I'd like a big floor-standing six-axis robot arm in our catalogue. The buyers are integrators who build welding and handling cells for vehicle plants and foundries. They order from the data sheet and drop the robot into a cell they've already drawn. It has to carry 150 kg at 3,100 mm, measured from the vertical axis to the wrist centre, with the load's centre 200 mm in front of the tool flange. It must work all the way round its foot with no dead sector, do at least 70°/s on the three main axes in short moves, and repeat within ±0.2 mm. Count on three shifts, oily dust and halls between 10 and 40 °C.

It goes on the floor plates our customers already have: eight M24 anchors on a 966 mm circle, in pairs 18° apart, one pair on each diagonal. Tools fit an ISO 9409-1-160-6-M10 flange. Our existing cabinet supplies the 400 V drive outputs and 24 V, and tool air at 6 bar, 24 V and signals have to arrive at the forearm. Keep it under 1,600 kg, because many sites only have a 2-tonne crane. A fitter must be able to change any motor without taking the arm apart.

We plan on 400 a year, and the arm without its cabinet should cost us no more than €32,000 to build. We have our own machining, sheet-metal, welding, paint and assembly shops. Our regular suppliers do mouldings, forgings, extrusions, castings, gears, springs, heat treatment and plating, and we buy drives and standard parts from the usual catalogues.

The designer's answer:

## What the stretched arm weighs on its joints

Gravity loads the joints most with the arm straight out and level. The payload's centre is then 1.25 + 1.50 + 0.23 + 0.20 = 3.18 m from the shoulder, A2: 150 × 9.81 × 3.18 = 4.7 kNm. The arm's own weight adds about 5.4 kNm, an estimate. At the elbow, A3, the payload gives 150 × 9.81 × 1.93 = 2.8 kNm, and about 4.3 kNm with the forearm.

Under full acceleration I allow 25 kNm of tilting at the foot.

## Four choices that shape the arm

| Question | Chosen | Rejected |
|---|---|---|
| Who holds the arm up? | Spring pack beside A2 | A larger drive: 10.1 kNm exceeds the 7 kNm reducer that A1 can share. A gas cylinder needs recharging |
| Where do the wrist motors go? | Behind the elbow | In the wrist: 30 kg moved 1.8 m adds 0.53 kNm, and A3 would need 4.8 of its 4.4 kNm |
| How is the forearm split? | Housing, 400 mm extension, wrist housing | One 1.3 m casting, with bores to align at both ends |
| How do the lines cross A1? | Three 34.5 mm tubes | One hose round the 56 mm bundle: at three diameters its runs lie 336 mm apart, too wide for the drum |

Link lengths of 350, 1,250 and 1,500 mm make up the reach.

## Springs against gravity

The canister pivots 695 mm from A2 and pulls on a pin 185 mm from A2. With the link arm upright the three centres are in line and the pull has no lever. With it level, the lever is 695 × 185 / 719 = 179 mm. Three nested springs pull 32 kN there: 32 × 0.179 = 5.7 kNm, which leaves A2 about 4.4. With the link arm at 45° and the forearm still level, the weight is 8.4 kNm and the springs give 3.7, so A2 holds its most there, about 4.7.

The canister hangs on one side, so its trunnion bends. At the step from 75 to 65 mm, 32 kN × 198 mm gives 235 MPa, hence hardened and tempered 42CrMo4. The pull swings between 20 and 32 kN, so ±44 MPa; even tripled by the notch that's 132, against some 300 endured.

## Six drives from two motors

Rated torque is motor × ratio × 0.8, or the reducer's limit if lower. For A2, 24 × 270 × 0.8 = 5.2 kNm, and the cabinet's current limit holds its peak to 15,000 Nm.

| Axis | Needs | Rated / peak, Nm | Top speed |
|---|---|---|---|
| A1 | no weight; about 4,000 kg m² to turn | 4,000 / 12,500 | 86°/s |
| A2 | 4,700 Nm | 5,200 / 15,000 | 78°/s |
| A3 | 4,300 Nm | 4,400 / 11,000 | 84°/s |
| A4 | payload 633 Nm | 1,350 / 3,400 | 100°/s |
| A5 | payload 633 Nm | 1,200 / 3,100 | 110°/s |
| A6 | load up to 0.49 m off its axis | 720 / 1,900 | 184°/s |

A1 to A3 share one motor and A4 to A6 another. A1 and A2 share a reducer frame, as do A4 and A5. The cost aim decides this. Cycloidal reducers bring their own main bearings, and the supplier must confirm their tilting capacity.

At A2's peak, each of twelve M16 screws on 250 mm holds 10 kN by friction, which takes 67 kN of preload at 0.15. A bare head would press the aluminium at 316 MPa. A 30 mm washer brings that to about 140. But tightening scatters and 67 kN is the least allowed, so the screws' class and torque, and the pressure at the highest preload, are still to be worked out.

## Three shafts through one forearm

The middle motor drives the inner rod. The outer two drive the tubes round it through 32-tooth gears and idlers, 160 mm from motor to centre. Mitre gears and two spur trains in the fork carry A5 and A6 on. Belts would need a dry room of their own; these gears run in closed grease.

An aluminium forearm outgrows steel shafts by about 0.4 mm as it warms, so the shafts are fixed at the wrist and slide on keys at the rear. The first whirl is estimated at 4,000 rpm, against 3,000 in use.

## Stopping after more than a turn

A1 covers ±185°, so one fixed lug can't stop it. A pin on the base swings a trailing lever onto one of two buffers at 187°. In a crash the soft S355 pin bends, and is then renewed.

## Materials and processes at 400 a year

Sand patterns pay at this volume, and they allow cored rooms. They ask for draft, even walls and 3 mm of machining stock. A3 has only about 2% in hand and A2 about 10%, so the large castings beyond the shoulder are aluminium.

| Pieces | Material | Process |
|---|---|---|
| Base, column, canister, spring plate, rod end | ductile iron | sand cast, machined |
| Link arm, forearm and wrist castings, gear cover, junction box, canister lid | A356-T6 | sand cast, machined |
| Gears, pinions | 16MnCr5 | turned, hobbed, case-hardened, ground |
| Long shafts | C45 | sawn, keyed, ground; hardened under lip seals |
| Spindles, axles, tool flange, bearing cover, most spacers | C45 | turned |
| Trunnions, balancer pin | 42CrMo4 | turned |
| Springs | spring steel | coiled, shot-peened, preset |
| Pull rod; its bushes | hardened shafting; phosphor bronze | sawn; turned |
| Guide tube, stop pin, stop lever | S355 | turned; sawn; laser-cut |
| Drum, sheet covers, box lids, retainers | DC01 | laser-cut, some rolled or folded |
| Brackets, connector plate | S235 | laser-cut, brackets folded |
| Cam rail | S235 | rolled flat bar |
| Motor plate; caps, sleeves, seal plate | 6061-T6 | milled; turned |
| Gaskets | NBR | cut sheet |

Motors, reducers, mitre gears, bearings, seals, buffers and connectors are bought.

## Lines from floor to tool

Fifteen lines enter through the junction box. In the drum they lie five to a tube, in a level bend of 106 mm radius, 3.07 tube diameters. A1 and A2 are fed inside the column. The rest climb the link arm and loop freely past the elbow. Air ends in four couplings on the forearm, and 24 V and signals in a connector beside them.

## Building it and getting back in

The column, with its reducer, goes onto the base first. Link arm, arm housing, extension and wrist housing follow. The wrist is built on a bench and slides in from the front; then come the rear gears, wrist motors, counterbalance and harness.

Every motor unbolts from outside. The brakes are in the motors, so the arm must be propped before the A2 or A3 motor comes off, and the tool before a wrist motor does. A prop can slip, and it can't keep the arm from rising: with the link arm level, the forearm upright and no load, the springs' 5.7 kNm meet only 5.4 − 1.5 = 3.9. So before release A2 and A3 each need a bolted lock that holds both ways, and the model has none. A dead motor can leave the arm in any pose, so it has to be worked out where the locks grip the castings, in which poses they fit, and what they must bear in the worst one. Any motor but A1's can let grease out as it leaves, so its grease room is drained first.

## Check against the brief

| Target | Verdict |
|---|---|
| 150 kg, centre 200 mm out | To be tested: A2 and A3 hold it on estimated weights. At the 6% of my sum below, A2 needs 4.7 + 0.06 × (8.4 − 4.1) = 5.0 kNm, hence its ratio of 270: at 251 it would have 4.8, which an arm 2% heavier uses up. A3 then needs 4.3 + 0.06 × 1.5 = 4.4 kNm and has nothing left. A2 keeps only 0.2 kNm, so before release the link arm and forearm must be weighed and the springs' pull measured; a forearm over that 6% must be lightened, as A3's reducer is at its limit |
| 3,100 mm reach | Met: 3,101 mm with the elbow's 55 mm offset |
| All round | Met: 370° |
| 70°/s | Gearing gives 84°/s or more, and 78°/s on A2. Rated torque ends near 44°/s there, so loaded moves are to be tested, once the motor's peak torque at 3,150 rpm, which is 70°/s, is known |
| ±0.2 mm | To be tested; the reducers' lost motion and the gears' play must be summed first |
| Three shifts, dust, 10 to 40 °C | To be tested; gear rooms are closed, and the shafts have room to grow. The life of reducers, bearings and moving cables must be calculated |
| Floor plate, tool flange | Met: eight 25 mm holes for M24 on 966 mm, in pairs 18° apart; six M10 on 160 mm |
| Cabinet and tool supply | Met on the arm: 400 V and 24 V at the box; air, 24 V and signals at the forearm. Open: you must confirm that your cabinet gives A1 to A3 17 A (54 A peak) each, A4 to A6 7 A (22 A peak), and has RS-485 |
| Under 1,600 kg | Met: 1,285 kg by design; my sum of the pieces runs about 6% higher |
| Motor change | Not yet met: every motor unbolts with the arm or tool propped, but A2 and A3 still lack their locks |
| €32,000 | Not costed; shared drives, sand castings and springs of stock wire serve it. Quotes are needed before release |

Weak spots still open:
- The springs work at up to 750 MPa, so their supplier shot-peens and presets them. He must also show that they last at 430 to 750 MPa a stroke, or they're redrawn for less.
- A4 turns A5 and A6, and A5 turns A6, so the controller must correct for it; whether yours can is unanswered.
- Some thick places have no feeder of their own: where the column's side walls meet its shoulder, and several bosses on the arm housing. The first castings get X-rayed, and porous places get a feeder or chill.

design.py (build123d, millimetres) builds the pieces and their assembly, and ends with product, the parts list, where each made piece names the folder of its shop programs. Its other words: bodies: what moves as one, the first standing still; joins: how the copies of a body hold; joints: a tree, each at 0 in the pose drawn; stops: copies that meet at the end of a range; loops: pins that close a linkage; couples: gears, screws, belts and cables; followers: pushed along until they touch; springs: their two ends; cables: drawn only; order: each copy with the way it comes from, and how far; show: about six seconds of the product at work; stands: false if it is held, hung or bolted down; mounted: what a wall, door or bench holds; pushed: stays until it is moved on; yearly: how many are made in a year; spec: the ratings, loads, sizes and flows of such a product; drives: what moves each axis; tools: tool points with their payload. Part 1 of 5:

FILE: design.py
import functools
import math
from collections import defaultdict
from typing import NamedTuple

from build123d import *


# ---------------------------------------------------------------- ways to state a feature

X, Y, Z = Vector(1, 0, 0), Vector(0, 1, 0), Vector(0, 0, 1)
STOCK = 3  # machining allowance on castings
EDGE = 0.5  # chamfer on turned edges
LEAD = 0.8  # lead-in of bored seats
TIGHT = 0.025  # N7: for outer rings that only the fit keeps on their shoulder
PITCH = {3: 0.5, 4: 0.7, 5: 0.8, 6: 1, 8: 1.25, 10: 1.5, 12: 1.75, 16: 2, 20: 2.5}
FINE = 1.5  # pitch of plugs, glands and fittings
TAP_DRILL = {3: 2.5, 4: 3.3, 5: 4.2, 6: 5, 8: 6.8, 10: 8.5, 12: 10.2, 16: 14, 20: 17.5}
CLEAR = {3: 3.4, 4: 4.5, 5: 5.5, 6: 6.6, 8: 9, 10: 11, 12: 13.5, 16: 17.5, 20: 22}
COUNTERBORE = {5: 10, 6: 11, 8: 14, 10: 17, 12: 20, 16: 26}
POINT = 0.3  # height of a 118 degree drill point, in diameters
CENTRE = [(0, 0)]


def polar(r, angle):
    return r * math.cos(math.radians(angle)), r * math.sin(math.radians(angle))


def circle_of(diameter, count, start=None):
    """Spots on a pitch circle, straddling the x axis unless a start angle is given."""
    start = 180 / count if start is None else start
    return [polar(diameter / 2, start + k * 360 / count) for k in range(count)]


def corners(dx, dy, x=0, y=0):
    return [(x + i * dx, y + j * dy) for i, j in ((1, 1), (-1, 1), (-1, -1), (1, -1))]


def face(origin, normal, across=None):
    """A plane whose normal points out of the metal."""
    normal = Vector(normal)
    return Plane(origin, across or (Y if abs(normal.X) > 0.9 else X), normal)


def level(z, way=1):
    return face((0, 0, z), Z * way)


def behind(plane, depth=0):
    """The face that looks the other way, depth behind this one."""
    return Plane(plane.origin - plane.z_dir * depth, plane.x_dir, -plane.z_dir)


def outline(points, radius=0, on=Plane.XY):
    """A sketch: a polygon with rounded corners."""
    sketch = Face(Wire.make_polygon([(*p, 0) for p in points]))
    if sketch.normal_at().Z < 0:
        sketch = Face(Wire.make_polygon([(*p, 0) for p in reversed(points)]))
    return on * (sketch.fillet_2d(radius, sketch.vertices()) if radius else sketch)


def disc(diameter, on=Plane.XY, at=(0, 0)):
    return on * (Pos(*at) * Face(Wire.make_circle(diameter / 2)))


def belt(a, ra, b, rb, on=Plane.XY):
    """A sketch: two circles and their common tangents."""
    a, b = Vector(*a), Vector(*b)
    way = math.degrees(math.atan2((b - a).Y, (b - a).X))
    spread = math.degrees(math.acos((ra - rb) / (b - a).length))
    first = [a + Vector(*polar(ra, way + t)) for t in (spread, 180, -spread)]
    second = [b + Vector(*polar(rb, way + t)) for t in (-spread, 0, spread)]
    return on * Face(Wire([Edge.make_three_point_arc(*first), Edge.make_line(first[2], second[0]),
                           Edge.make_three_point_arc(*second), Edge.make_line(second[2], first[0])]))


def cross_section(x, y0, y1, z0, z1, radius):
    """A sketch across x: a rounded rectangle."""
    return outline([(y0, z0), (y1, z0), (y1, z1), (y0, z1)], radius, Plane.YZ.offset(x))


def side(y):
    """The plane of side views: its coordinates are x and z."""
    return Plane.XZ.offset(-y)


def half_section(points, on=Plane.XY, radius=0):
    """A sketch of (radius, height) points, to be revolved about the plane's normal. radius rounds the corners that lie off the axis."""
    sketch = outline(points)
    return on * (Plane.XZ * (sketch.fillet_2d(radius, [v for v in sketch.vertices() if v.X > 0]) if radius else sketch))


def spin(points, on=Plane.XY, mode=Mode.ADD, radius=0):
    revolve(half_section(points, on, radius), Axis(on.origin, on.z_dir), mode=mode)


def boss(on, diameter, low, high, at=(0, 0), mode=Mode.ADD):
    extrude(disc(diameter, on.offset(low), at), high - low, dir=on.z_dir, mode=mode)


def stepped(start, outside, inside=(), edge=EDGE):
    """Half section of a turned piece from (diameter, up to height) steps, its outer corners chamfered where the step leaves room."""
    def run(steps, sign):
        points, z = [], start
        for k, (d, end) in enumerate(steps):
            r = d / 2
            for z_at, way, other in ((z, 1, k - 1), (end, -1, k + 1)):
                rise = sign * (d - steps[other][0]) / 2 if 0 <= other < len(steps) else 9
                corner = [(r - sign * edge, z_at), (r, z_at + way * edge)][::way]
                points += corner if d and rise > 2 * edge else [(r, z_at)]
            z = end
        return points
    return run(outside, 1) + run(inside or [(0, outside[-1][1])], -1)[::-1]


class Holes(NamedTuple):
    """Drilled holes in a face. tap: (size, length of thread); sink: (diameter, depth) of a counterbore; fine: a pitch that isn't the coarse one; cone: diameter of a countersink."""
    face: Plane
    spots: list
    d: float
    depth: float
    tap: tuple = None
    sink: tuple = None
    reamed: bool = False
    fine: float = None
    cone: float = None

    @property
    def pitch(self):
        return self.fine or PITCH[self.tap[0]]

    def places(self):
        """Where the head of a screw bears."""
        return [self.face.location * Pos(x, y, -self.sink[1] if self.sink else 0) for x, y in self.spots]

    def threads(self):
        ends = [(self.face.from_local_coords((x, y, 0)), self.face.from_local_coords((x, y, -self.tap[1]))) for x, y in self.spots]
        return [{"male": False, "d": self.tap[0], "pitch": self.pitch, "from": list(a), "to": list(b)} for a, b in ends]


def tapped(on, spots, size, length, depth=None):
    return Holes(on, spots, TAP_DRILL[size], depth or length + 4 * PITCH[size], tap=(size, length))


def fine_tapped(on, spots, size, length, depth, pitch=FINE):
    return Holes(on, spots, size - pitch, depth, tap=(size, length), fine=pitch)


def clearance(on, spots, size, depth, sunk=0):
    return Holes(on, spots, CLEAR[size], depth + 1, sink=(COUNTERBORE[size], sunk) if sunk else None)


def reamed(on, spots, diameter, depth):
    return Holes(on, spots, diameter, depth, reamed=True)


def drill(*groups):
    tools = []
    for h in groups:
        mouth, length = h.sink or h.tap or (h.d, 0)
        step = [(mouth / 2, -length), (h.d / 2, -length)] if length else []
        if h.cone:
            mouth, step = h.cone, [(h.cone / 2, 0), (h.d / 2, (h.d - h.cone) / 2)]
        section = [(0, 1), (mouth / 2, 1), *step, (h.d / 2, -h.depth), (0, -h.depth - POINT * h.d)]
        tool = Solid.revolve(half_section(section), 360, Axis.Z)
        tools += [h.face.location * Pos(x, y) * tool for x, y in h.spots]
    add(tools, mode=Mode.SUBTRACT)


class Seat(NamedTuple):
    """A round machined face or bore: all metal within d is taken away from the face up to height. mouth: where its lead-in lies."""
    face: Plane
    d: float
    height: float = STOCK + 1
    mouth: float = 0
    at: tuple = (0, 0)


class Flat(NamedTuple):
    """A plane machined face within a rectangle (x0, y0, x1, y1). corner: the radius that the cutter leaves, where it is a recess."""
    face: Plane
    box: tuple
    height: float = STOCK + 1
    corner: float = 0


def machine(*cuts):
    for c in cuts:
        if isinstance(c, Flat):
            x0, y0, x1, y1 = c.box
            extrude(outline([(x0, y0), (x1, y0), (x1, y1), (x0, y1)], c.corner, c.face), c.height, dir=c.face.z_dir, mode=Mode.SUBTRACT)
            continue
        r = c.d / 2
        top = [(r, c.mouth - LEAD), (r + LEAD + 0.2, c.mouth + 0.2), (0, c.mouth + 0.2)] if c.mouth else [(r, c.height), (0, c.height)]
        spin([(0, 0), (r, 0), *top], Plane(c.face.location * Pos(*c.at)), Mode.SUBTRACT)


def bore(on, diameter, depth, at=(0, 0)):
    """A bored seat with its lead-in, from a machined face."""
    return Seat(on.offset(-depth), diameter, depth + STOCK + 1, depth, at)


# ---------------------------------------------------------------- axes

A2_AT = Vector(-350, 0, 750)
LINK_LENGTH, FOREARM_DROP, FOREARM_LENGTH, FLANGE_REACH = 1250, 55, 1500, 230
A2_POSE, A3_POSE, A5_POSE = -136.5, 141, 90
RANGES = {"A1": (-185, 185), "A2": (-146, 0), "A3": (-119, 155), "A4": (-350, 350), "A5": (-125, 125), "A6": (-350, 350)}

LINK = Location(A2_AT) * Rot(0, -(180 + A2_POSE), 0)  # x from A2 to A3
ARM = LINK * Pos(LINK_LENGTH, 0, 0) * Rot(0, 180 - A3_POSE, 0) * Pos(0, 0, -FOREARM_DROP)  # x along A4, to the rear
WRIST = ARM * Pos(-FOREARM_LENGTH, 0, 0)  # at the wrist centre; the flange looks along -z


# ---------------------------------------------------------------- bought drives
# Motors and reducers are their suppliers' variants for this robot

CORD, GROOVE = 3, (4, 2.5)  # of the O-rings; width and depth of their grooves: squeezed 17%, filled 71%


class Motor(NamedTuple):
    """Servomotor with brake and resolver. z = 0 is its flange face, the shaft points to +z."""
    flange: float
    thick: float
    length: float
    pilot: float
    pitch_circle: float
    screw: int
    shaft: float
    shaft_length: float
    key: tuple  # DIN 6885: width, how far it stands out, length
    sockets: tuple  # power and resolver: x, y, z, diameter
    plug_way: Vector

    @property
    def spots(self):
        return circle_of(self.pitch_circle, 4)

    @property
    def o_ring(self):
        """Bore and height of the O-ring in the flange's face."""
        return self.pilot + 5, CORD / 2 - GROOVE[1]


MAIN_MOTOR = Motor(180, 16, 225, 130, 215, 12, 32, 50, (10, 3, 36), ((112, 6, -185, 28), (122, -42, -120, 26)), Y)
WRIST_MOTOR = Motor(150, 14, 195, 110, 165, 10, 24, 40, (8, 3, 28), ((98, -6, -112, 28), (96, 26, -165, 24)), Z)


class Reducer(NamedTuple):
    """Cycloidal reducer with its own main bearings. z = 0 is the seat of the case's flange, the output faces +z."""
    flange: float
    thick: float
    case_circle: float
    case_count: int
    case_screw: int
    spigot: float
    spigot_length: float
    length: float
    output: float
    output_circle: float
    output_count: int
    output_screw: int
    pilot: float
    pilot_height: float  # negative: a recess
    hub: tuple  # the input: outside diameter, from, to

    @property
    def case_spots(self):
        return circle_of(self.case_circle, self.case_count)

    @property
    def output_spots(self):
        return circle_of(self.output_circle, self.output_count)

    @property
    def dowel_spots(self):
        return circle_of(self.output_circle, 2, 0)

    @property
    def case_dowels(self):
        return circle_of(self.case_circle, 2, 0)

    @property
    def o_ring(self):
        """Bore and height of the O-ring on the spigot."""
        return round(self.spigot - 2 * GROOVE[1]), -10


MAIN_REDUCER = Reducer(385, 30, 356, 24, 12, 320, 30, 160, 296, 250, 12, 16, 200, 6, (70, 88, 143))
ELBOW_REDUCER = Reducer(300, 25, 276, 16, 12, 250, 25, 70, 226, 180, 12, 16, 130, 6, (70, -19, 18))
WRIST_REDUCER = Reducer(192, 20, 176, 12, 8, 160, 25, 50, 146, 124, 8, 10, 90, -5, (70, -25, 43))
FLANGE_REDUCER = Reducer(204, 24, 190, 20, 8, 150, 60, 28, 146, 124, 8, 10, 90, -5, (40, -60, 10))
A1_MOTOR_GAP, A2_MOTOR_GAP, MOTOR_WALL = 80, 55, 22  # from the motor's face to the seat of the reducer, and the wall that the motor stands on
DOWEL, SMALL_DOWEL, DOWEL_DEPTH = 10, 8, 14
DRAIN_PORT = fine_tapped(level(MAIN_REDUCER.length + MAIN_REDUCER.pilot_height), CENTRE, 16, 15, 50)  # through a main reducer's output

# Zeroing: a probe presses the pin of a cartridge on one link onto a notch in the other, and finds its lowest point as the axis creeps past.
# The pins stand clear otherwise. They meet their notches in this pose
ZEROS = {"A1": -90, "A2": -70, "A3": 90, "A4": 0, "A5": 90, "A6": 0}
NOTCH_SHANK, NOTCH_HEAD = 6, 4
# End stops: polyurethane buffers (diameter, height, stud) that are squeezed between cast lugs
BUFFER, SMALL_BUFFER, OVERRUN, STOP_Y = (50, 32, 12), (30, 12, 8), 2, 180  # degrees past the range; the plane of those of A2 and A3


def gauge_hole(on, spot, wall):
    return tapped(on, [spot], 8, 12, wall + 2)


def notch_hole(on, spot=(0, 0)):
    return reamed(on, [spot], NOTCH_SHANK, NOTCH_SHANK + 1.5)


def buffer_hole(on):
    return tapped(on, CENTRE, BUFFER[2], 18, 21)


def earth_hole(on, spot=(0, 0)):
    return tapped(on, [spot], 8, 20, 23)


def toward(angle):
    """The direction in a side view that lies this far from x toward z."""
    return Vector(polar(1, angle)[0], 0, polar(1, angle)[1])


def reducer_room(on, gap, mouth, depth):
    """The cored room for a main reducer and its pinion, round the seat on."""
    r, m = MAIN_REDUCER, MAIN_MOTOR
    floor, pilot, spigot = MOTOR_WALL - gap, m.pilot / 2 - STOCK, r.spigot / 2
    spin([(0, -gap - 9), (pilot, -gap - 9), (pilot, floor), (spigot + 3, floor), (spigot + 3, -20), (spigot - STOCK, -17),
          (spigot - STOCK, STOCK), (r.flange / 2 + 5, STOCK), (mouth, depth), (0, depth)], on, Mode.SUBTRACT)


def reducer_seats(on, gap, motor_pad):
    motor = behind(on, gap)
    return [Seat(on, MAIN_REDUCER.flange + 4), bore(on, MAIN_REDUCER.spigot, 22), Seat(motor, motor_pad), bore(motor, MAIN_MOTOR.pilot, 24)]


# ---------------------------------------------------------------- base

FOOT_RADIUS, FOOT_FLAT, FOOT_CORNER, FOOT_HEIGHT, POCKET_FLOOR, POCKET_ANGLE = 520, 452, 296, 100, 42, 43
DRUM_RADIUS, DRUM_TOP, SHEET = 445, 241, 1.9
COLLAR_RADIUS, DRUM_SCREW_Z = 443, 112
A1_SEAT = level(375, -1)
PEDESTAL_TOP = A1_SEAT.origin.Z - MAIN_REDUCER.length
PEDESTAL_PLATE = 40
ANCHOR_CIRCLE, ANCHOR_SPREAD, ANCHOR_SEAT = 966, 9, 40
DIAGONALS = (45, 135, 225, 315)
BOX_PAD = face((450, 0, 0), X)
BOX_SCREWS = [(-130, 70), (0, 70), (130, 70)]
EARTH_AT = (65, 70)
DRUM_SPAN, HATCH_SPAN = (190.1, 399.9), (40.1, 189.9)  # degrees; the hatch lies on the far side and opens the harness's loop
DRUM_SCREW_ANGLES, HATCH_SCREW_ANGLES = (195, 270, 350, 395), (45, 115, 185)
CLAMP_FEET = [(-24, 0), (24, 0)]
# The harness lies on a tray in three polyurethane tubes NW 29, strapped one above the other: an outer run on the base, an inner run
# on the column, and between them a level bend that rolls a third as far as A1 turns. LOOP_Z and CLIP_HEIGHT are the middle tube's
LOOP_RADII, LOOP_Z, LOOP_D, LOOP_BEND, CLIP_HEIGHT, BUNDLE_D = (212, 424), 195, 34.5, 175, 64, 56
LOOP_TIERS = (LOOP_D, 0, -LOOP_D)
LOOP_PADS = [Plane((*polar(r, a), z - way * CLIP_HEIGHT), polar(1, a + 90), Z * way) for r, a, z, way in ((398, 92, LOOP_Z + 6, 1), (240, 22, LOOP_Z + 15, -1))]  # on the base, where it holds the tubes clear of the tray's edge, and under the column
TRAY_SEAT, TRAY_SPAN, TRAY_D, TRAY_HOLE = level(LOOP_Z - 1.5 * LOOP_D - 2), (99, 280), 876, 410
POST_ROOT = 103  # in the foot's top wall
TRAY_SCREWS = [polar(r, a) for r, a in ((305, 108), (305, 275), (415, 275), (265, 10))]  # where the tubes never slide
TRAY_POSTS = TRAY_SCREWS + [polar(370, a) for a in (135, 180, 225)]
# The end stop of A1 is a pin of mild steel in a socket. Struck at full speed, load and reach (4.5 kJ with the rotor) it bends by 27 degrees
# under 50 to 72 kN, and stops the column at 200 degrees, short of the end of the harness's loop
STOP_CIRCLE, STOP_ANGLE, STOP_D, STOP_HEIGHT, STOP_SOCKET = 370, 315, 50.8, 174, (50, 75)
STOP_SEAT = Plane((*polar(STOP_CIRCLE, STOP_ANGLE), 122), polar(1, STOP_ANGLE), Z)
A1_NOTCH = notch_hole(level(STOP_HEIGHT))
DRAIN_WALL = 46  # a hose runs from the lowest point of the A1 reducer to a plug in the foot's far side
A1_DRAIN = fine_tapped(face((-70, 456, 50), Y), CENTRE, 16, DRAIN_WALL + 3, DRAIN_WALL + 6)


def radial(angle, radius, z):
    return face((*polar(radius, angle), z), Vector(*polar(1, angle)), Z)


BASE_SEATS = [Seat(level(0, -1), 2 * FOOT_RADIUS + 10), Seat(level(PEDESTAL_TOP), 345), bore(level(PEDESTAL_TOP), MAIN_REDUCER.pilot, 8), bore(STOP_SEAT, *STOP_SOCKET)]
BASE_OUTPUT_HOLES = clearance(level(PEDESTAL_TOP - PEDESTAL_PLATE, -1), MAIN_REDUCER.output_spots, 16, PEDESTAL_PLATE, 2)
ANCHOR_HOLES = Holes(level(POCKET_FLOOR), [polar(ANCHOR_CIRCLE / 2, a + s) for a in DIAGONALS for s in (-ANCHOR_SPREAD, ANCHOR_SPREAD)],
                     25, POCKET_FLOOR + 1, sink=(46, POCKET_FLOOR - ANCHOR_SEAT))  # for M24 anchors
BASE_HOLES = [BASE_OUTPUT_HOLES, ANCHOR_HOLES, reamed(level(POCKET_FLOOR), circle_of(ANCHOR_CIRCLE, 4), 12, POCKET_FLOOR + 2),
              reamed(level(PEDESTAL_TOP), MAIN_REDUCER.dowel_spots, DOWEL, DOWEL_DEPTH), tapped(BOX_PAD, [*BOX_SCREWS, EARTH_AT], 8, 16),
              tapped(LOOP_PADS[0], CLAMP_FEET, 8, 21, 24), tapped(TRAY_SEAT, TRAY_SCREWS, 6, 12), A1_DRAIN,
              *[tapped(radial(a, COLLAR_RADIUS, DRUM_SCREW_Z), CENTRE, 6, 17, 20) for a in DRUM_SCREW_ANGLES + HATCH_SCREW_ANGLES]]


@functools.cache
def base_casting():
    top, plate = PEDESTAL_TOP + STOCK, PEDESTAL_TOP - PEDESTAL_PLATE
    with BuildPart() as p:
        spin([(0, -STOCK), (FOOT_RADIUS, -STOCK), (FOOT_RADIUS, 46), (458, FOOT_HEIGHT), (COLLAR_RADIUS, FOOT_HEIGHT),
              (COLLAR_RADIUS, 122), (431, 122), (429, 106), (262, 109), (228, 116), (206, 135), (170, 192), (166, top), (0, top)])
        extrude(outline(corners(FOOT_FLAT, FOOT_FLAT), FOOT_CORNER, level(-5)), 240, taper=2.5, mode=Mode.INTERSECT)
        fillet([e for e in p.edges(Select.NEW) if e.bounding_box().max.Z > FOOT_HEIGHT / 2], 8)
        for angle in DIAGONALS:  # anchor pockets
            start = Plane.XY.rotated((0, 0, angle - POCKET_ANGLE / 2))
            revolve(half_section([(456, POCKET_FLOOR), (540, POCKET_FLOOR), (540, 130), (448, 130), (450, POCKET_FLOOR + 6)], start), Axis.Z, POCKET_ANGLE, mode=Mode.SUBTRACT)
        extrude(outline([(-160, 28), (160, 28), (160, 96), (-160, 96)], 10, BOX_PAD), -16)  # pad for the junction box
        spin([(0, -9), (424, -9), (420, 80), (410, 90), (226, 94), (196, 118), (154, 166), (142, plate), (80, plate), (80, top + 1), (0, top + 1)], mode=Mode.SUBTRACT)  # hollow underside
        for angle in range(0, 360, 45):  # ribs
            extrude(outline([(168, 155), (200, 30), (426, 4), (426, 96), (215, 106)], on=Plane.XZ.rotated((0, 0, angle))), 10, both=True)
        extrude(outline(corners(36, 16), 8, LOOP_PADS[0]), POST_ROOT - LOOP_PADS[0].origin.Z)
        extrude([disc(18, TRAY_SEAT, spot) for spot in TRAY_POSTS], POST_ROOT - TRAY_SEAT.origin.Z)
        extrude(outline(corners(60, 55, 5), 24, STOP_SEAT), -97)  # block for the stop pin, tied to the outer wall; a drift goes in from below
        cored, floor = STOP_SOCKET[0] / 2 - STOCK, STOCK - STOP_SOCKET[1]
        spin([(0, -120), (13, -120), (13, floor), (cored, floor), (cored, 1), (0, 1)], STOP_SEAT, Mode.SUBTRACT)
        boss(A1_DRAIN.face, 34, -DRAIN_WALL, 0)
    return p.part


def make_base():
    with BuildPart() as p:
        add(base_casting())
        machine(*BASE_SEATS)
        drill(*BASE_HOLES)
    return p.part


def make_harness_tray():
    sector = outline([(0, 0), *[polar(700, a) for a in (TRAY_SPAN[0], 160, 220, TRAY_SPAN[1])]])
    sketch = ((disc(TRAY_D) & sector) + disc(570)).face()
    return cut_sheet(sketch.fillet_2d(10, [v for v in sketch.vertices() if v.distance_to(sector.outer_wire()) < EDGE]), SHEET, [(TRAY_SCREWS, CLEAR[6]), (CENTRE, TRAY_HOLE)])


DRUM_CABLE_HOLE = (60, 155, 62)  # y, z, diameter
DRUM_INLET = radial(math.degrees(DRUM_CABLE_HOLE[0] / DRUM_RADIUS), DRUM_RADIUS, DRUM_CABLE_HOLE[1])


def drum_shell(span, screws, *holes):
    wall = [(DRUM_RADIUS - SHEET, FOOT_HEIGHT), (DRUM_RADIUS, FOOT_HEIGHT), (DRUM_RADIUS, DRUM_TOP), (DRUM_RADIUS - SHEET, DRUM_TOP)]
    with BuildPart() as p:
        revolve(half_section(wall, Plane.XY.rotated((0, 0, span[0]))), Axis.Z, span[1] - span[0])
        drill(*[clearance(radial(a, DRUM_RADIUS, DRUM_SCREW_Z), CENTRE, 6, SHEET) for a in screws], *holes)
    return p.part


def make_drum():
    return drum_shell(DRUM_SPAN, DRUM_SCREW_ANGLES, Holes(DRUM_INLET, CENTRE, DRUM_CABLE_HOLE[2], 6))


def make_drum_hatch():
    return drum_shell(HATCH_SPAN, HATCH_SCREW_ANGLES)


# ---------------------------------------------------------------- junction box

BOX_LOW, BOX_HIGH, BOX_WALL, BOX_FRAME = 40, 197, 7, 12
BOX_CORNER, BOX_SPLAY, BOX_REAR, BOX_LEAN = (425, 331), 24.5, 586, 13
BOX_BACK = face((BOX_REAR, 0, BOX_LOW), Vector(math.cos(math.radians(BOX_LEAN)), 0, math.sin(math.radians(BOX_LEAN))), Y)
BOX_NEAR = Plane((BOX_CORNER[0], -BOX_CORNER[1], BOX_LOW), polar(1, BOX_SPLAY), polar(1, BOX_SPLAY - 90))
BOX_FAR = Plane((BOX_CORNER[0], BOX_CORNER[1], BOX_LOW), polar(1, -BOX_SPLAY), polar(1, 90 - BOX_SPLAY))  # its y points down
LID_OUTLINE = [(2, 2), (174, 2), (135, 155), (2, 155)]
LID_SCREWS = [(17, 11), (156, 11), (123, 146), (17, 146)]
LID_WINDOW = [(44, 22), (140, 22), (112, 135), (44, 135)]
PLATE_THICK, BACK_THICK = 3.04, 4.76
GASKET_SHEET, GASKET = 1, 0.8  # as cut, and as squeezed
BACK_OUTLINE = corners(253, 78, 0, 80)
BACK_SCREWS = [(y, v) for y in (-240, -80, 80, 240) for v in (9, 151)]
BACK_WINDOW = corners(226, 62, 0, 80)
CONNECTOR_SPOTS = [(-190, 80), (-70, 80), (110, 80)]  # data, tool and motor connectors
CONNECTOR_WINDOW, CONNECTOR_SCREWS = (17.5, 43), (16, 51.5)  # half sizes; cut-out and screws of a bulkhead housing size 16B
BOX_TOP, BOX_INSIDE = level(BOX_HIGH), BOX_PAD.offset(BOX_FRAME)
BOARD_AT, BOARD_SIZE, BOARD_SCREWS, BOARD_LIFT = (-110, 128), (170, 90), corners(79, 39), 12
BOARD_JACKS, BOARD_INLET = [(-65 + 26 * k, 26) for k in range(6)], (-60, -26)  # J1 to J6, and J7
SWITCH_AT, SWITCH_HOLES = Rot(0, 0, -13) * Pos(541, 0, BOX_HIGH), [(-28, -20), (-28, 20)]  # the sensors pass 3 mm from the trip dog
SWITCH_FOOT = [tuple((SWITCH_AT * Pos(*spot)).position)[:2] for spot in SWITCH_HOLES]
GLAND_HOLES = fine_tapped(BOX_TOP, [(515, -30), (505, 160)], 16, BOX_FRAME + 3, BOX_FRAME + 6)  # for the switch's lead and the air hose
VALVE_FOOT = [(520, 30), (520, 90)]
mirrored = lambda points: [(x, -y) for x, y in points]

BOX_SEATS = [Flat(BOX_BACK, (-290, -10, 290, 172)), Flat(BOX_NEAR, (-10, -5, 200, 162)), Flat(BOX_FAR, (-10, -162, 200, 5)),
             Flat(behind(BOX_PAD), (-175, -110, 175, -35)), Flat(BOX_TOP, (410, -350, 600, 350))]
BOX_FIXING = clearance(BOX_INSIDE.offset(1), [*BOX_SCREWS, EARTH_AT], 8, BOX_FRAME + 1, 1)
BOX_BOARD_HOLES = tapped(BOX_INSIDE, [(BOARD_AT[0] + x, BOARD_AT[1] + y) for x, y in BOARD_SCREWS], 3, 6)
BOX_HOLES = [BOX_FIXING, BOX_BOARD_HOLES, tapped(BOX_BACK, BACK_SCREWS, 5, 9), tapped(BOX_NEAR, LID_SCREWS, 5, 10), tapped(BOX_FAR, mirrored(LID_SCREWS), 5, 10),
             tapped(BOX_TOP, SWITCH_FOOT + VALVE_FOOT, 6, BOX_FRAME + 2, BOX_FRAME + 4), GLAND_HOLES]


def box_plan(front, splay, wing):
    """A sketch: the box from above, its faces moved out by these amounts."""
    a = BOX_NEAR.from_local_coords((-wing, 0, splay))
    b = BOX_NEAR.from_local_coords((210, 0, splay))
    half = [(BOX_PAD.origin.X - front, -250), (a.X, a.Y), (b.X, b.Y)]
    return outline(half + mirrored(half)[::-1], 4)


@functools.cache
def junction_box_casting():
    beyond = corners(400, 200, 0, 80)
    with BuildPart() as room:
        extrude(Pos(0, 0, BOX_LOW + BOX_WALL) * box_plan(-BOX_FRAME, -BOX_FRAME - 6, -24), BOX_HIGH - BOX_LOW - BOX_WALL - BOX_FRAME)
        extrude(outline(beyond, on=BOX_BACK.offset(-BOX_FRAME - 6)), 150, mode=Mode.SUBTRACT)
    with BuildPart() as p:
        extrude(Pos(0, 0, BOX_LOW) * box_plan(-1, STOCK, 0), BOX_HIGH + STOCK - BOX_LOW)
        extrude(outline(beyond, on=BOX_BACK.offset(STOCK)), 150, mode=Mode.SUBTRACT)
        extrude(outline(corners(160, 26, 0, 70), 8, BOX_PAD.offset(-STOCK)), 8)
        add(room.part, mode=Mode.SUBTRACT)
        for on, window in ((BOX_BACK, BACK_WINDOW), (BOX_NEAR, LID_WINDOW), (BOX_FAR, mirrored(LID_WINDOW))):
            extrude(outline(window, 10, on.offset(5)), -30, mode=Mode.SUBTRACT)
        boss(BOX_PAD, BUNDLE_D + 2, -5, 20, DRUM_CABLE_HOLE[:2], Mode.SUBTRACT)
    return p.part


def make_junction_box():
    with BuildPart() as p:
        add(junction_box_casting())
        machine(*BOX_SEATS)
        drill(*BOX_HOLES)
    return p.part


def cut_sheet(sketch, thick, holes=(), windows=()):
    """A flat piece: an outline less round holes (spots, diameter) and windows."""
    with BuildPart() as p:
        extrude(sketch, thick, dir=Z)
        for spots, diameter in holes:
            extrude([disc(diameter, at=s) for s in spots], thick, dir=Z, mode=Mode.SUBTRACT)
        for window in windows:
            extrude(window, thick, dir=Z, mode=Mode.SUBTRACT)
    return p.part


def make_box_lid():
    return cut_sheet(outline(LID_OUTLINE, 8), PLATE_THICK, [(LID_SCREWS, CLEAR[5])])


def make_lid_gasket():
    return cut_sheet(outline(LID_OUTLINE, 8), GASKET_SHEET, [(LID_SCREWS, CLEAR[5])], [outline(LID_WINDOW, 10)])


CONNECTOR_HOLES = tapped(level(BACK_THICK), [s for c in CONNECTOR_SPOTS for s in corners(*CONNECTOR_SCREWS, *c)], 4, 6.5, 8)


def connector_plate_blank():
    return cut_sheet(outline(BACK_OUTLINE, 6), BACK_THICK, [(BACK_SCREWS, CLEAR[5])], [outline(corners(*CONNECTOR_WINDOW, *c), 3) for c in CONNECTOR_SPOTS])


def make_connector_plate():
    with BuildPart() as p:
        add(connector_plate_blank())
        drill(CONNECTOR_HOLES)
    return p.part


def make_plate_gasket():
    return cut_sheet(outline(BACK_OUTLINE, 6), GASKET_SHEET, [(BACK_SCREWS, CLEAR[5])], [outline(BACK_WINDOW, 10)])


def make_resolver_board():
    return cut_sheet(outline(corners(BOARD_SIZE[0] / 2, BOARD_SIZE[1] / 2)), 1.6, [(BOARD_SCREWS, 3.2)])


class Bracket(NamedTuple):
    """Sheet with one bend. The first leg lies on z = 0 at x < 0; the second is drawn from the end of the bend and folds up."""
    thick: float
    radius: float
    angle: float
    span: tuple
    first: list
    first_holes: list
    second: list
    second_holes: list

    @property
    def leg(self):
        """The outside of the second leg, looking in."""
        return Pos(0, 0, self.radius + self.thick) * Rot(0, -self.angle, 0) * Pos(0, 0, -self.radius - self.thick)


def leg_outline(points):
    """A sketch: a leg, rounded at the corners that lie off the bend."""
    sketch = outline(points)
    return sketch.fillet_2d(6, [v for v in sketch.vertices() if abs(v.X) > 14])


def folded(b):
    with BuildPart() as p:
        add(cut_sheet(leg_outline(b.first), b.thick, b.first_holes))
        edge = outline([(b.span[0], 0), (b.span[1], 0), (b.span[1], b.thick), (b.span[0], b.thick)], on=Plane.YZ)
        revolve(edge, Axis((0, 0, b.radius + b.thick), -Y), b.angle)
        add(b.leg * cut_sheet(leg_outline(b.second), b.thick, b.second_holes))
    return p.part


SWITCH_SCREWS = [(50, -18), (50, 18), (104, -18), (104, 18)]
SWITCH_BRACKET = Bracket(4.76, 6, 90, (-38, 38), corners(22, 38, -22), [(SWITCH_HOLES, CLEAR[6])], corners(58, 38, 58), [(SWITCH_SCREWS, CLEAR[6])])


def make_switch_bracket():
    return folded(SWITCH_BRACKET)


# ---------------------------------------------------------------- rotating column

NEAR, FAR, COLUMN_WALL = -230, 128, 13
RIM_RADIUS, RIM_LOW, PLATE_TOP = 456, 245, 322
WALL_FOOT, WALL_FOOT_RING = 308, (902, 800)  # the rear wall follows the plate down to here, between these diameters, where that falls away to the rim
A2_SEAT = face(A2_AT + Y * -10, Y)
SHOULDER_NEAR, SHOULDER_FAR = 205, 245
A2_FLOOR, A2_WELL = -88, 256  # the floor of the motor pocket, and the well in it that the motor's flange stands in
NEAR_FRONT = [(-258, 316), (-322, 410), (-378, 489), (-440, 555)]
NEAR_TOP = [(-212, 895), (-153, 836), (-70, 774), (13, 724), (145, 672), (274, 647), (470, 624)]
FAR_FRONT = [(-270, 316), (-335, 400), (-400, 470), (-462, 526)]
FAR_TOP = [(-170, 937), (-103, 900), (-10, 843), (79, 785), (190, 718), (290, 674), (470, 640)]
REAR_CORNER, REAR_LEAN, REAR_SPLAY, REAR_KNEE = Vector(396, NEAR, 330), 6, 14, -40
REAR_UP = Vector(-math.sin(math.radians(REAR_LEAN)), 0, math.cos(math.radians(REAR_LEAN)))
REAR_NORMAL = Vector(*polar(1, 90 - REAR_SPLAY)).cross(REAR_UP).normalized()
TROUGH_FRONT = -122
PAD_X, PAD_WIDTH, PAD_LOW, PAD_HIGH, PAD_RISE, PAD_HOLES_Z = 78, 52, 385, 652, 6, (452, 615)
# A three-leg tackle lifts the folded robot, whose centre of gravity lies between these three M20 holes; the third eye comes with the tackle
EYE_AT, EYE_SEAT = (-222, -172), 940
TROUGH_EYE, TACKLE_EYE = [tapped(level(z), [spot], 20, 35, 40) for spot, z in (((205, 75), 505), ((-196, 96), 968))]
BALANCER_Y, BALANCER_ARM, BALANCER_REACH, BALANCER_DIP = 318, 185, 695, 12
TRUNNION_AT = A2_AT + Vector(polar(BALANCER_REACH, BALANCER_DIP)[0], 0, -polar(BALANCER_REACH, BALANCER_DIP)[1])
TRUNNION_FACE = face(TRUNNION_AT + Y * (FAR - 8), Y)
TRUNNION_BEARING, TRUNNION_BORE = (65, 110, 34), 128  # 33113, back to back: the nearer takes 90 kN of its static 208
CUP_WIDTH, CAGE_ROOM = 26.5, 106  # the cups are narrower than the cones, whose cages need this bore
CUP_SETBACK = TRUNNION_BEARING[2] - CUP_WIDTH
TRUNNION_BOSS, COVER_CIRCLE = TRUNNION_BORE + 10, circle_of(130, 6)
CAP_BORE, CAP_TIGHT = 90, 0.09  # of the two pressed caps
RAIL_LOW, RAIL_HEIGHT, RAIL_DEPTH, RAIL_JOINT = 240, 69.85, 15.875, 252  # the cam ring, of flat bar, and the joint on its near side
RAIL_SPAN = 90  # degrees: four segments, each as long as the vise holds
RAIL_MIDDLES = [RAIL_JOINT + RAIL_SPAN * (k - 0.5) for k in range(360 // RAIL_SPAN)]
RAIL_ROWS, RAIL_GROOVE, RAIL_BEVEL = (19, 41), (4, 5), (21, 30)  # its screws, the lower row in the groove; the groove's width and depth; the bevel's height and angle
DOG_ANGLE = 167  # as shipped, the trip dog tells the controller of A1 at 180 degrees; it is set along the ring to a cell's own limit
DOG_HEIGHT = 8
RAIL_SCREWS = [29 * (k - 1.5) for k in range(4)]  # degrees from the middle of each segment
HOSE_D, HOSE_Z, HOSE_RADIUS = 68, 372, 398
CLAMP_ANGLES = (272, 150)
CABLE_HOLE = (270, -110)  # in the plate
# A1 turns more than once round: the base's stop pin swings a trailing lever onto one of two buffers, 187 degrees either way.
# In a crash the lever goes on to a hard lug beside the buffer, and the barb of its head keeps the pin from sliding off as it bends.
LEVER_WIDTH, LEVER_THICK, LEVER_CIRCLE, LEVER_PIN, LEVER_SQUEEZE = 60, 19.05, 240, (25, 40), 3.5  # pin: the screw's shoulder; degrees from buffer to lug
LEVER_BARB, LEVER_HEAD = (126, 26, 50), (154, 184, 6)  # where the barb starts, its radius and angle; where it ends, the tip, and half its width
LEVER_AT = Rot(0, 0, STOP_ANGLE - 180) * Pos(LEVER_CIRCLE, 0, 269)
_struck = Vector(*polar(STOP_CIRCLE, RANGES["A1"][1] + OVERRUN - 180)) - X * LEVER_CIRCLE
LEVER_SWING = round(math.degrees(math.atan2(_struck.Y, _struck.X) + math.asin((LEVER_WIDTH + STOP_D) / 2 / _struck.length)), 1)
LEVER_SEAT = behind(Plane(LEVER_AT * Pos(0, 0, LEVER_PIN[1] / 2)))
LEVER_SOCKET = bore(LEVER_SEAT, LEVER_PIN[0], LEVER_PIN[1] / 2)
LEVER_HOLE = tapped(LEVER_SOCKET.face, CENTRE, 20, 31, 35)
A1_STOPS = [buffer_hole(Plane(LEVER_AT * Rot(0, 0, s * LEVER_SWING) * face((60, s * (LEVER_WIDTH / 2 + BUFFER[1]), LEVER_THICK / 2), Y * -s, Z).location)) for s in (1, -1)]
A2_LUG_ANGLE, A2_LUG_THICK = -55, 40  # one lug with two buffers, between two lugs of the link arm
A2_LUG = Location(A2_AT) * Rot(0, -A2_LUG_ANGLE, 0)
A2_STOPS = [buffer_hole(Plane(A2_LUG * face((258, STOP_Y, s * A2_LUG_THICK / 2), Z * s).location)) for s in (1, -1)]


def link_lug(limit, way, s, t):
    """A point of the link arm that lies s along the column's lug and t beyond its buffer when A2 is just past this limit."""
    return tuple(Vector(s, way * (A2_LUG_THICK / 2 + BUFFER[1] + t)).rotate(Axis.Z, A2_LUG_ANGLE - 180 - limit + way * OVERRUN))[:2]


A2_NOTCH_AT = link_lug(RANGES["A2"][0], 1, 240, 34)

REAR_COVER = Bracket(SHEET, 8, REAR_NORMAL.get_angle(-Y), (4, 136),
                     [(0, 4), (0, 136), (-7, 136), (-7, 290), (-172, 290), (-172, 4)], [([(-22, 272), (-156, 272), (-156, 150), (-156, 24)], CLEAR[6])],
                     [(0, 4), (0, 136), (96, 136), (96, 4)], [([(20, 124), (84, 124)], CLEAR[6]), ([(45, 62)], HOSE_D + 1)])
_setback = REAR_COVER.radius * math.tan(math.radians(REAR_COVER.angle / 2))
_along = REAR_UP.cross(-REAR_NORMAL)
REAR_COVER_AT = Plane(REAR_CORNER - _along * _setback + REAR_NORMAL * SHEET, _along, -REAR_NORMAL).location
REAR_FACE = behind(Plane(REAR_COVER_AT * Pos(0, 0, SHEET)))
REAR_SIDE = behind(Plane(REAR_COVER_AT * REAR_COVER.leg * Pos(0, 0, SHEET)))
PLATE_AT = (215, 527)  # rating plate

COLUMN_SEATS = [*reducer_seats(A1_SEAT, A1_MOTOR_GAP, 226), *reducer_seats(A2_SEAT, A2_MOTOR_GAP, A2_WELL), Seat(TRUNNION_FACE, 152), bore(TRUNNION_FACE, TRUNNION_BEARING[1] - TIGHT, TRUNNION_BORE - CUP_SETBACK),
                Seat(TRUNNION_FACE.offset(-TRUNNION_BORE - 1), CAGE_ROOM, CUP_SETBACK + 2), Seat(level(EYE_SEAT), 54, at=EYE_AT),
                Seat(TRUNNION_FACE.offset(-TRUNNION_BOSS - 2), CAP_BORE, TRUNNION_BOSS + 2), Seat(LEVER_SEAT, LEVER_WIDTH + 4), LEVER_SOCKET]
A1_MOTOR_FACE, A2_MOTOR_FACE = behind(A1_SEAT, A1_MOTOR_GAP), behind(A2_SEAT, A2_MOTOR_GAP)
RAIL_ANGLES = [middle + a for middle in RAIL_MIDDLES for a in RAIL_SCREWS]
CLAMP_FACES = [Plane((*polar(HOSE_RADIUS, a), PLATE_TOP + 4), polar(1, a + 90), Z) for a in CLAMP_ANGLES]
A1_PLUGS = fine_tapped(level(454), [(118, -80), (-40, -137)], 16, 26, 30)
A1_GAUGE = gauge_hole(level(PLATE_TOP + 1), polar(STOP_CIRCLE, STOP_ANGLE - ZEROS["A1"]), 20)
A2_PLUGS = fine_tapped(face(A2_AT + Y * A2_FLOOR, -Y), [polar(150, a) for a in (123, 237)], 16, 25, 48)
SIDE_HOLES = tapped(side(NEAR), [(329, 526), (327, 484)], 8, 19, 22)
FIXTURE_HOLE = clearance(face((0, FAR, 0), Y), mirrored(SIDE_HOLES.spots[1:]), 6, COLUMN_WALL + 2)  # in line with the one opposite
A2_GAUGE = gauge_hole(side(88), tuple(Vector(A2_AT.X, A2_AT.Z) + Vector(*A2_NOTCH_AT).rotate(Axis.Z, 180 + ZEROS["A2"]))[:2], FAR - 88)
PAD_HOLES = tapped(side(NEAR - PAD_RISE), [(s * PAD_X, z) for z in PAD_HOLES_Z for s in (-1, 1)], 16, 26, 30)
WALL_BOSS = tapped(side(NEAR - 2), [(350, 565)], 8, 10, 12)
COLUMN_EARTH = earth_hole(level(PLATE_TOP + 16), (335, -60))
COLUMN_HOLES = [tapped(A1_SEAT, MAIN_REDUCER.case_spots, 12, 29), tapped(A2_SEAT, MAIN_REDUCER.case_spots, 12, 29, A2_SEAT.origin.Y - A2_FLOOR + 2),
                tapped(A1_MOTOR_FACE, MAIN_MOTOR.spots, 12, 27, 31), tapped(A2_MOTOR_FACE, MAIN_MOTOR.spots, 12, 27, 31),
                tapped(level(EYE_SEAT), [EYE_AT], 20, 35, 40), PAD_HOLES,
                SIDE_HOLES, WALL_BOSS, FIXTURE_HOLE, tapped(REAR_FACE, mirrored(REAR_COVER.first_holes[0][0]), 6, 17, 20), tapped(REAR_SIDE, mirrored(REAR_COVER.second_holes[0][0]), 6, 24, 27),
                *[tapped(radial(a, RIM_RADIUS, RAIL_LOW), [(z, 0) for z in RAIL_ROWS], 6, 20, 23) for a in RAIL_ANGLES],
                *[tapped(on, CLAMP_FEET, 8, 21, 24) for on in [*CLAMP_FACES, LOOP_PADS[1]]], A1_PLUGS, A1_GAUGE, A2_PLUGS, A2_GAUGE,
                tapped(TRUNNION_FACE, COVER_CIRCLE, 6, 15), TROUGH_EYE, TACKLE_EYE, COLUMN_EARTH, LEVER_HOLE, *A1_STOPS, *A2_STOPS]


def column_side(y, radius, front, top, leaves, meets):
    """A sketch: the column's side, round the shoulder from the angle where the top leaves it to where the front meets it."""
    a, b, c = [Vector(A2_AT.X, A2_AT.Z) + Vector(*polar(radius, t)) for t in (leaves, 150, meets)]
    down = [c, *[Vector(*q) for q in reversed(front)]]
    up = [*[Vector(*q) for q in reversed(top)], a]
    foot = Vector(up[0].X, down[-1].Y)
    return side(y) * Face(Wire([
        Edge.make_three_point_arc(a, b, c), Edge.make_spline(down, [Vector(*polar(1, meets + 90)), (down[-1] - down[-2]).normalized()]),
        Edge.make_line(down[-1], foot), Edge.make_line(foot, up[0]), Edge.make_spline(up, [(up[1] - up[0]).normalized(), Vector(*polar(1, leaves + 90))])]))

def column_plan(z, inset, front, radius, far):
    """A sketch: the column's walls from above at height z, inset from their outside."""
    x = REAR_CORNER.X + (z - REAR_CORNER.Z) * REAR_UP.X / REAR_UP.Z - inset / math.cos(math.radians(REAR_SPLAY))
    splay = math.tan(math.radians(REAR_SPLAY))
    knee = x + (REAR_KNEE - NEAR) * splay
    return outline([(front, NEAR + inset), (x + inset * splay, NEAR + inset), (knee, REAR_KNEE), (knee, far), (front, far)], radius, level(z))


@functools.cache
def column_casting():
    inner = FAR - COLUMN_WALL
    with BuildPart() as throat:  # between the shoulder's ring and the trough
        extrude(outline([(-330, 490), (-100, 490), (-100, 700), (-330, 700)], on=side(-72)), inner + 68, dir=Y)
        spin([(0, -70), (224, -70), (243, 130), (0, 130)], A2_SEAT, Mode.SUBTRACT)
    with BuildPart() as walls:
        loft([column_side(NEAR, SHOULDER_NEAR, NEAR_FRONT, NEAR_TOP, 66, 226), column_side(FAR, SHOULDER_FAR, FAR_FRONT, FAR_TOP, 64, 224)], ruled=True)
        fillet([e for e in walls.faces().sort_by(Axis.Y)[0].edges() if e.geom_type != GeomType.LINE], 9)
        corner = REAR_CORNER - REAR_UP * 40
        splay = Vector(math.tan(math.radians(REAR_SPLAY)), 1, 0)
        knee = corner + splay * (REAR_KNEE - NEAR)
        behind_it = Face(Wire.make_polygon([corner - splay * 20, knee, knee + Y * 200, knee + Y * 200 + X * 200, corner - splay * 20 + X * 250]))
        extrude(behind_it, 500, dir=REAR_UP, mode=Mode.SUBTRACT)
        loft([column_plan(z, COLUMN_WALL, TROUGH_FRONT, 55, inner) for z in (PLATE_TOP - 10, 1020)], ruled=True, mode=Mode.SUBTRACT)  # the trough
        fillet([e for e in walls.edges(Select.NEW) if e.center().Z > PAD_LOW], 3)
        loft([outline([(-60, 310), (-236, 310), (-350 - grow, 476 - grow), (-400 + grow / 2, top), (-60, top)], 8, side(y))
              for y, top, grow in ((NEAR + COLUMN_WALL + 2, 546, 0), (inner - 2, 506, 20))], mode=Mode.SUBTRACT)  # hollow under the shoulder
        add(throat.part, mode=Mode.SUBTRACT)
        extrude(outline([(-26, -250), (-140, -250), (-140, -36), (-26, -36)], 16, REAR_FACE.offset(2)), -22, mode=Mode.SUBTRACT)  # window behind the rear cover
        extrude(outline([(-14, -2), (84, -2), (84, -106), (-14, -106)], 12, REAR_SIDE.offset(2)), -40, mode=Mode.SUBTRACT)
        extrude(outline([(-14, 0), (4, 0), (4, -140), (-14, -140)], on=REAR_SIDE.offset(2)), -12, mode=Mode.SUBTRACT)  # relief for the cover's bend
    with BuildPart() as foot:
        extrude(walls.faces().group_by(Axis.Z)[0], PLATE_TOP - WALL_FOOT, dir=-Z)
        spin(tube(*WALL_FOOT_RING, WALL_FOOT, PLATE_TOP), mode=Mode.INTERSECT)
    with BuildPart() as p:
        spin([(0, 308), (378, 308), (434, 298), (440, 288), (441, RIM_LOW), (RIM_RADIUS, RIM_LOW), (RIM_RADIUS, 304), (448, 313), (400, PLATE_TOP), (0, PLATE_TOP)])
        add([walls.part, foot.part])
        spin([(0, 312), (218, 312), (214, 392), (196, 410), (192, 444), (180, 454), (113, 454), (112, 455 + STOCK), (0, 455 + STOCK)])  # housing of the A1 reducer
        extrude(outline(corners(55, 40, 0, 356), 6, side(NEAR + 2)), 28, dir=Y)  # web from the near wall to that housing
        loft([belt((A2_AT.X + dx, A2_AT.Z), r, (-200, 632), 55, side(y)) for y, dx, r in ((NEAR - 1, 3, 179), (A2_FLOOR, 0, 190))], mode=Mode.SUBTRACT)  # motor pocket
        fillet([e for e in p.edges(Select.NEW) if e.center().Y < NEAR + 1], 10)
        spin([(170, -212), (188, -195), (206, -78), (211, -16), (189, -16), (188, -78), (170, -78)], A2_SEAT, Mode.SUBTRACT)  # relief round the bolt ring
        spin([(0, STOCK), (A2_WELL / 2 + 0.5, STOCK), (A2_WELL / 2 + 5, 26), (0, 26)], A2_MOTOR_FACE, Mode.SUBTRACT)
        reducer_room(A1_SEAT, A1_MOTOR_GAP, 204, 80)
        reducer_room(face(A2_SEAT.origin, Y, Z), A2_MOTOR_GAP, 229, FAR - A2_SEAT.origin.Y + 1)
        floor, room = A2_FLOOR + MOTOR_WALL - A2_SEAT.origin.Y, MAIN_REDUCER.spigot / 2 + 3
        spin([(131, -30), (154, floor), (room, floor), (room, -30)], A2_SEAT, Mode.SUBTRACT)  # the wall follows the well, and stays even
        for s in (-1, 1):  # pads for the user's equipment
            extrude(belt((s * PAD_X, PAD_LOW - 20), PAD_WIDTH / 2, (s * PAD_X, PAD_HIGH - PAD_WIDTH / 2), PAD_WIDTH / 2, side(NEAR + 1)), PAD_RISE + 1, dir=-Y, taper=30)
        extrude(outline([(-250, 318), (275, 318), (275, PAD_LOW), (-285, PAD_LOW)], 3, side(NEAR + 1)), 5, dir=-Y)
        extrude(outline([(176, 318), (270, 318), (270, PAD_LOW + 5), (176, PAD_LOW + 5)], 8, side(NEAR + 1)), 10, dir=-Y, taper=15)  # step in the ledge
        spin([(0, 890), (40, 890), (24, EYE_SEAT - 4), (23, EYE_SEAT + STOCK), (0, EYE_SEAT + STOCK)], face((*EYE_AT, 0), Z))
        spin([(0, -TRUNNION_BOSS), (60, -TRUNNION_BOSS), (68, 8 - TRUNNION_BOSS), (74, -44), (84, -10), (84, 7), (0, 7)], TRUNNION_FACE)
        extrude(outline([(384, 572), (410, 572), (404, 641), (384, 641)], on=side(-8)), 108, dir=Y)  # web from the trunnion's boss to the rear wall
        spin([(0, -TRUNNION_BOSS - 2), (43, -TRUNNION_BOSS - 2), (43, 2 - TRUNNION_BORE), (50, 2 - TRUNNION_BORE), (52, 12 - TRUNNION_BORE), (52, 9), (0, 9)], TRUNNION_FACE, Mode.SUBTRACT)
        for holes, diameter, depth in ((TACKLE_EYE, 48, 44), (A1_GAUGE, 30, 10), (A2_GAUGE, 30, 32), (COLUMN_EARTH, 28, 20), (WALL_BOSS, 26, 6)):
            boss(holes.face, diameter, -depth, 0, holes.spots[0])
        boss(A2_GAUGE.face, 26, 0, 90, A2_GAUGE.spots[0], Mode.SUBTRACT)
        x, y = TROUGH_EYE.spots[0]
        extrude(outline([(x - 24, y - 24), (x + 24, y - 24), (x + 40, FAR - 3), (x - 40, FAR - 3)], 8, TROUGH_EYE.face), -52)
        boss(LEVER_SEAT, LEVER_WIDTH, -69, STOCK)
        flank = LEVER_WIDTH / 2
        for s in (1, -1):  # behind each buffer, and the hard lug beside it
            for turn, lug in ((0, [(32, flank + BUFFER[1]), (110, flank + BUFFER[1]), (110, 92), (32, 92)]), (LEVER_SQUEEZE, [(92, flank), (124, flank), (124, 82), (92, 82)])):
                extrude(outline([(u, s * v) for u, v in lug], 4, Plane(LEVER_AT * Rot(0, 0, s * (LEVER_SWING + turn)) * Pos(0, 0, -17))), 60)
        for stop in A1_STOPS:  # ways for drill and tap through the rim, behind the cam ring
            boss(stop.face, 26, 200, 330, mode=Mode.SUBTRACT)
        tie = [(51, 88), (44, 100), (44, 120), (66, 120), (80, 96)]  # between the two lugs, clear of the buffers' way in
        extrude(outline(tie + mirrored(tie)[::-1], 4, LEVER_SEAT.offset(-3)), -20)
        half = A2_LUG_THICK / 2
        lug = [(FAR - 4, -half - 34), (LINK_FRONT - 4, -half), (STOP_Y + 28, -half), (STOP_Y + 28, half), (LINK_FRONT - 4, half), (FAR - 4, half + 34)]
        extrude(A2_LUG * outline(lug, 3, Plane.YZ.offset(233)), 53, dir=Plane(A2_LUG).x_dir)
        extrude(outline([(404, WALL_FOOT), (425, WALL_FOOT), (468, 360), (468, 460), (412, 590), (400, 590)], 3, side(FAR - 1)), 50)  # buttress under the trunnion
        boss(TRUNNION_FACE, 156, STOCK, 20, mode=Mode.SUBTRACT)
        extrude([outline(corners(36, 16), 8, on) for on in CLAMP_FACES], -12)
        extrude(outline(corners(36, 10), 8, LOOP_PADS[1]), -40)  # a rib for the harness clip, slim enough for the plate to feed it
        boss(level(300), 90, -5, 30, CABLE_HOLE, Mode.SUBTRACT)
        boss(face((-160, -150, 620), X), 36, 0, 50, mode=Mode.SUBTRACT)  # cable way to the A2 motor
    return p.part


def make_column():
    with BuildPart() as p:
        add(column_casting())
        machine(*COLUMN_SEATS)
        drill(*COLUMN_HOLES)
    return p.part


def make_rear_cover():
    return folded(REAR_COVER)


TRUNNION_CAP = [(0, 30), (8, 30), (40, 27), (56, 14), (60, 4), (60, 0), ((CAP_BORE + CAP_TIGHT) / 2, 0), ((CAP_BORE + CAP_TIGHT) / 2, -7), (44, -8), (40, -8), (40, 20), (0, 20)]
NIPPLE_HOLE = tapped(level(30), CENTRE, 6, 12, 14)


def make_trunnion_cap():
    with BuildPart() as p:
        spin(TRUNNION_CAP)
        drill(NIPPLE_HOLE)
    return p.part


def make_stop_lever():
    (start, radius, angle), (end, tip, nose), flank = LEVER_BARB, LEVER_HEAD, LEVER_WIDTH / 2
    barb = [Vector(start, flank + radius) + Vector(*polar(radius, a - 90)) for a in (0, angle / 2, angle)]
    head = [barb[-1], Vector(end, barb[-1].Y), Vector(tip, nose)]
    half = [Edge.make_line((0, flank), barb[0]), Edge.make_three_point_arc(*barb), *[Edge.make_line(a, b) for a, b in zip(head, head[1:])]]
    sketch = Face(Wire([Edge.make_three_point_arc((0, -flank), (-flank, 0), (0, flank)), *half, Edge.make_line((tip, nose), (tip, -nose)), *[e.mirror(Plane.XZ) for e in half]]))
    return cut_sheet(sketch.fillet_2d(3, [v for v in sketch.vertices() if v.X > start + 1]), LEVER_THICK, [(CENTRE, LEVER_PIN[0] + 0.6)])


def make_rating_plate():
    return cut_sheet(outline(corners(53, 34), 3), 0.76)


RAIL_ARC = RAIL_SPAN - 0.4  # degrees; a segment straddles its y axis
RAIL_OUTSIDE, SUNK_HEAD = RIM_RADIUS + RAIL_DEPTH, 13.44  # ISO 10642 M6
RAIL_HOLES = [clearance(radial(90 + a, RAIL_OUTSIDE, 0), [(z, 0) for z in RAIL_ROWS], 6, RAIL_DEPTH)._replace(cone=SUNK_HEAD) for a in RAIL_SCREWS]


def make_cam_rail():
    (width, depth), (high, angle) = RAIL_GROOVE, RAIL_BEVEL
    land = RAIL_OUTSIDE - high * math.tan(math.radians(angle))
    section = [(RIM_RADIUS, 0), (RAIL_OUTSIDE, 0), (RAIL_OUTSIDE, RAIL_HEIGHT - high), (land, RAIL_HEIGHT), (RIM_RADIUS, RAIL_HEIGHT)]
    with BuildPart() as p:
        revolve(half_section(section, Plane.XY.rotated((0, 0, 90 - RAIL_ARC / 2))), Axis.Z, RAIL_ARC)
        spin(tube(2 * RAIL_OUTSIDE + 2, 2 * (RAIL_OUTSIDE - depth), RAIL_ROWS[0] - width / 2, RAIL_ROWS[0] + width / 2), mode=Mode.SUBTRACT)
        drill(*RAIL_HOLES)
    return p.part


# ---------------------------------------------------------------- link arm

LINK_SEAT, LINK_FRONT, LINK_BACK, LINK_WEB, HUB_PLATE = 150, 152, 290, 16, 36
HUB_RADII = (228, 150)
HUB_ROOMS = (200, 122)
LINK_REAR_EDGE = [(240, -78), (305, -60), (400, -68), (503, -84), (730, -104), (910, -110), (1000, -124), (1120, -143)]
LINK_FRONT_EDGE = [(1100, 138), (950, 127), (775, 141), (544, 186), (413, 213), (237, 251), (81, 252)]
TRUSS_POCKETS = [
    [(20, 222), (95, 236), (251, 233), (415, 195), (426, 88), (387, 74), (255, 120), (162, 150), (104, 192)],
    [(447, 188), (595, 159), (596, 98), (447, 88)],
    [(616, 155), (769, 125), (774, 86), (616, 102)],
    [(795, 121), (985, 111), (985, 30), (905, 20), (838, 74), (795, 84)],
    [(412, 61), (486, 68), (478, 14), (412, 32)],
    [(178, 128), (316, 80), (296, 46), (216, 22)],
    [(238, 6), (338, 46), (402, 16), (378, -48), (272, -44), (212, -72)],
    [(422, 12), (604, -36), (600, -77), (398, -52)],
    [(625, -38), (759, -56), (755, -91), (619, -80)],
    [(779, -57), (899, -51), (903, -94), (776, -92)],
    [(925, -40), (988, -40), (992, -106), (924, -96)]]
LONG_POCKET, LONG_POCKET_DEPTH = [(503, 72), (646, 82), (820, 62), (878, 16), (866, -33), (732, -36), (495, 10)], 45
CHANNEL_FLOOR = 213  # of the cable channel behind the long pocket
BACK_POCKETS = [[(1004, 9), (1112, 9), (1124, 58), (1180, 118), (1176, 128), (1100, 120), (1004, 110)],
                [(1006, -9), (1112, -9), (1124, -58), (1184, -122), (1180, -132), (1120, -126), (1006, -108)]]
BACK_CORES = [(366, 58), (893, -16), (950, -4)]  # where ribs meet
DRAIN_HOLES = Holes(side(LINK_BACK - LINK_WEB), [(390, 150), (360, -20), (960, 70), (965, -75)], CLEAR[6], LINK_WEB + 1)
CHANNEL_CLIPS = [(562, 26), (813, 12)]
PIN_AT = polar(BALANCER_ARM, -90 - BALANCER_DIP)
HUBS = [face((x, LINK_SEAT, 0), -Y) for x in (0, LINK_LENGTH)]
LINK_BACK_FACE = face((0, LINK_BACK, 0), Y)
HUB_COVER_SPOTS = [circle_of(2 * r + 18, 4, start) for r, start in zip(HUB_ROOMS, (45, 0))]

LINK_SEATS = [Seat(HUBS[0], 330), Seat(HUBS[1], 256), bore(HUBS[0], MAIN_REDUCER.pilot, 8), bore(HUBS[1], ELBOW_REDUCER.pilot, 8),
              Seat(LINK_BACK_FACE.offset(2), 86, at=(PIN_AT[0], -PIN_AT[1])), bore(LINK_BACK_FACE.offset(2), 50, 72, (PIN_AT[0], -PIN_AT[1]))]
HUB_WASHER = (30, 17, 3)  # ISO 7089: the aluminium would give way under the bare heads
HUB_HOLES = [Holes(behind(hub, HUB_PLATE), r.output_spots, CLEAR[16], HUB_PLATE + 1, sink=(HUB_WASHER[0] + 2, 2)) for hub, r in zip(HUBS, (MAIN_REDUCER, ELBOW_REDUCER))]
HUB_COVER_HOLES = [tapped(behind(hub, LINK_BACK - LINK_SEAT), spots, 6, 12) for hub, spots in zip(HUBS, HUB_COVER_SPOTS)]
CLIP_HOLES = tapped(face((0, CHANNEL_FLOOR, 0), Y), mirrored(CHANNEL_CLIPS), 8, 19, 22)
PIN_FIXING = Holes(side(LINK_FRONT), [PIN_AT], CLEAR[16], 66, sink=(HUB_WASHER[0] + 2, 20))
LINK_LUGS = [[link_lug(limit, way, *q) for q in ((190, 0), (278, 0), (266, 44), (186, 82))] for limit, way in zip(RANGES["A2"], (1, -1))]
A2_NOTCH, A3_GAUGE_AT = notch_hole(side(LINK_FRONT), A2_NOTCH_AT), (1092, 57)
A3_GAUGE = gauge_hole(face((0, LINK_FRONT + LINK_WEB, 0), Y), mirrored([A3_GAUGE_AT])[0], LINK_WEB)
LINK_EARTH = earth_hole(LINK_BACK_FACE, (396, -46))
ELBOW_LUG, ELBOW_LUG_THICK = [(985, -114), (1100, -132), (1088, -160), (1056, -198), (1028, -194)], 22  # for the user's cable pack
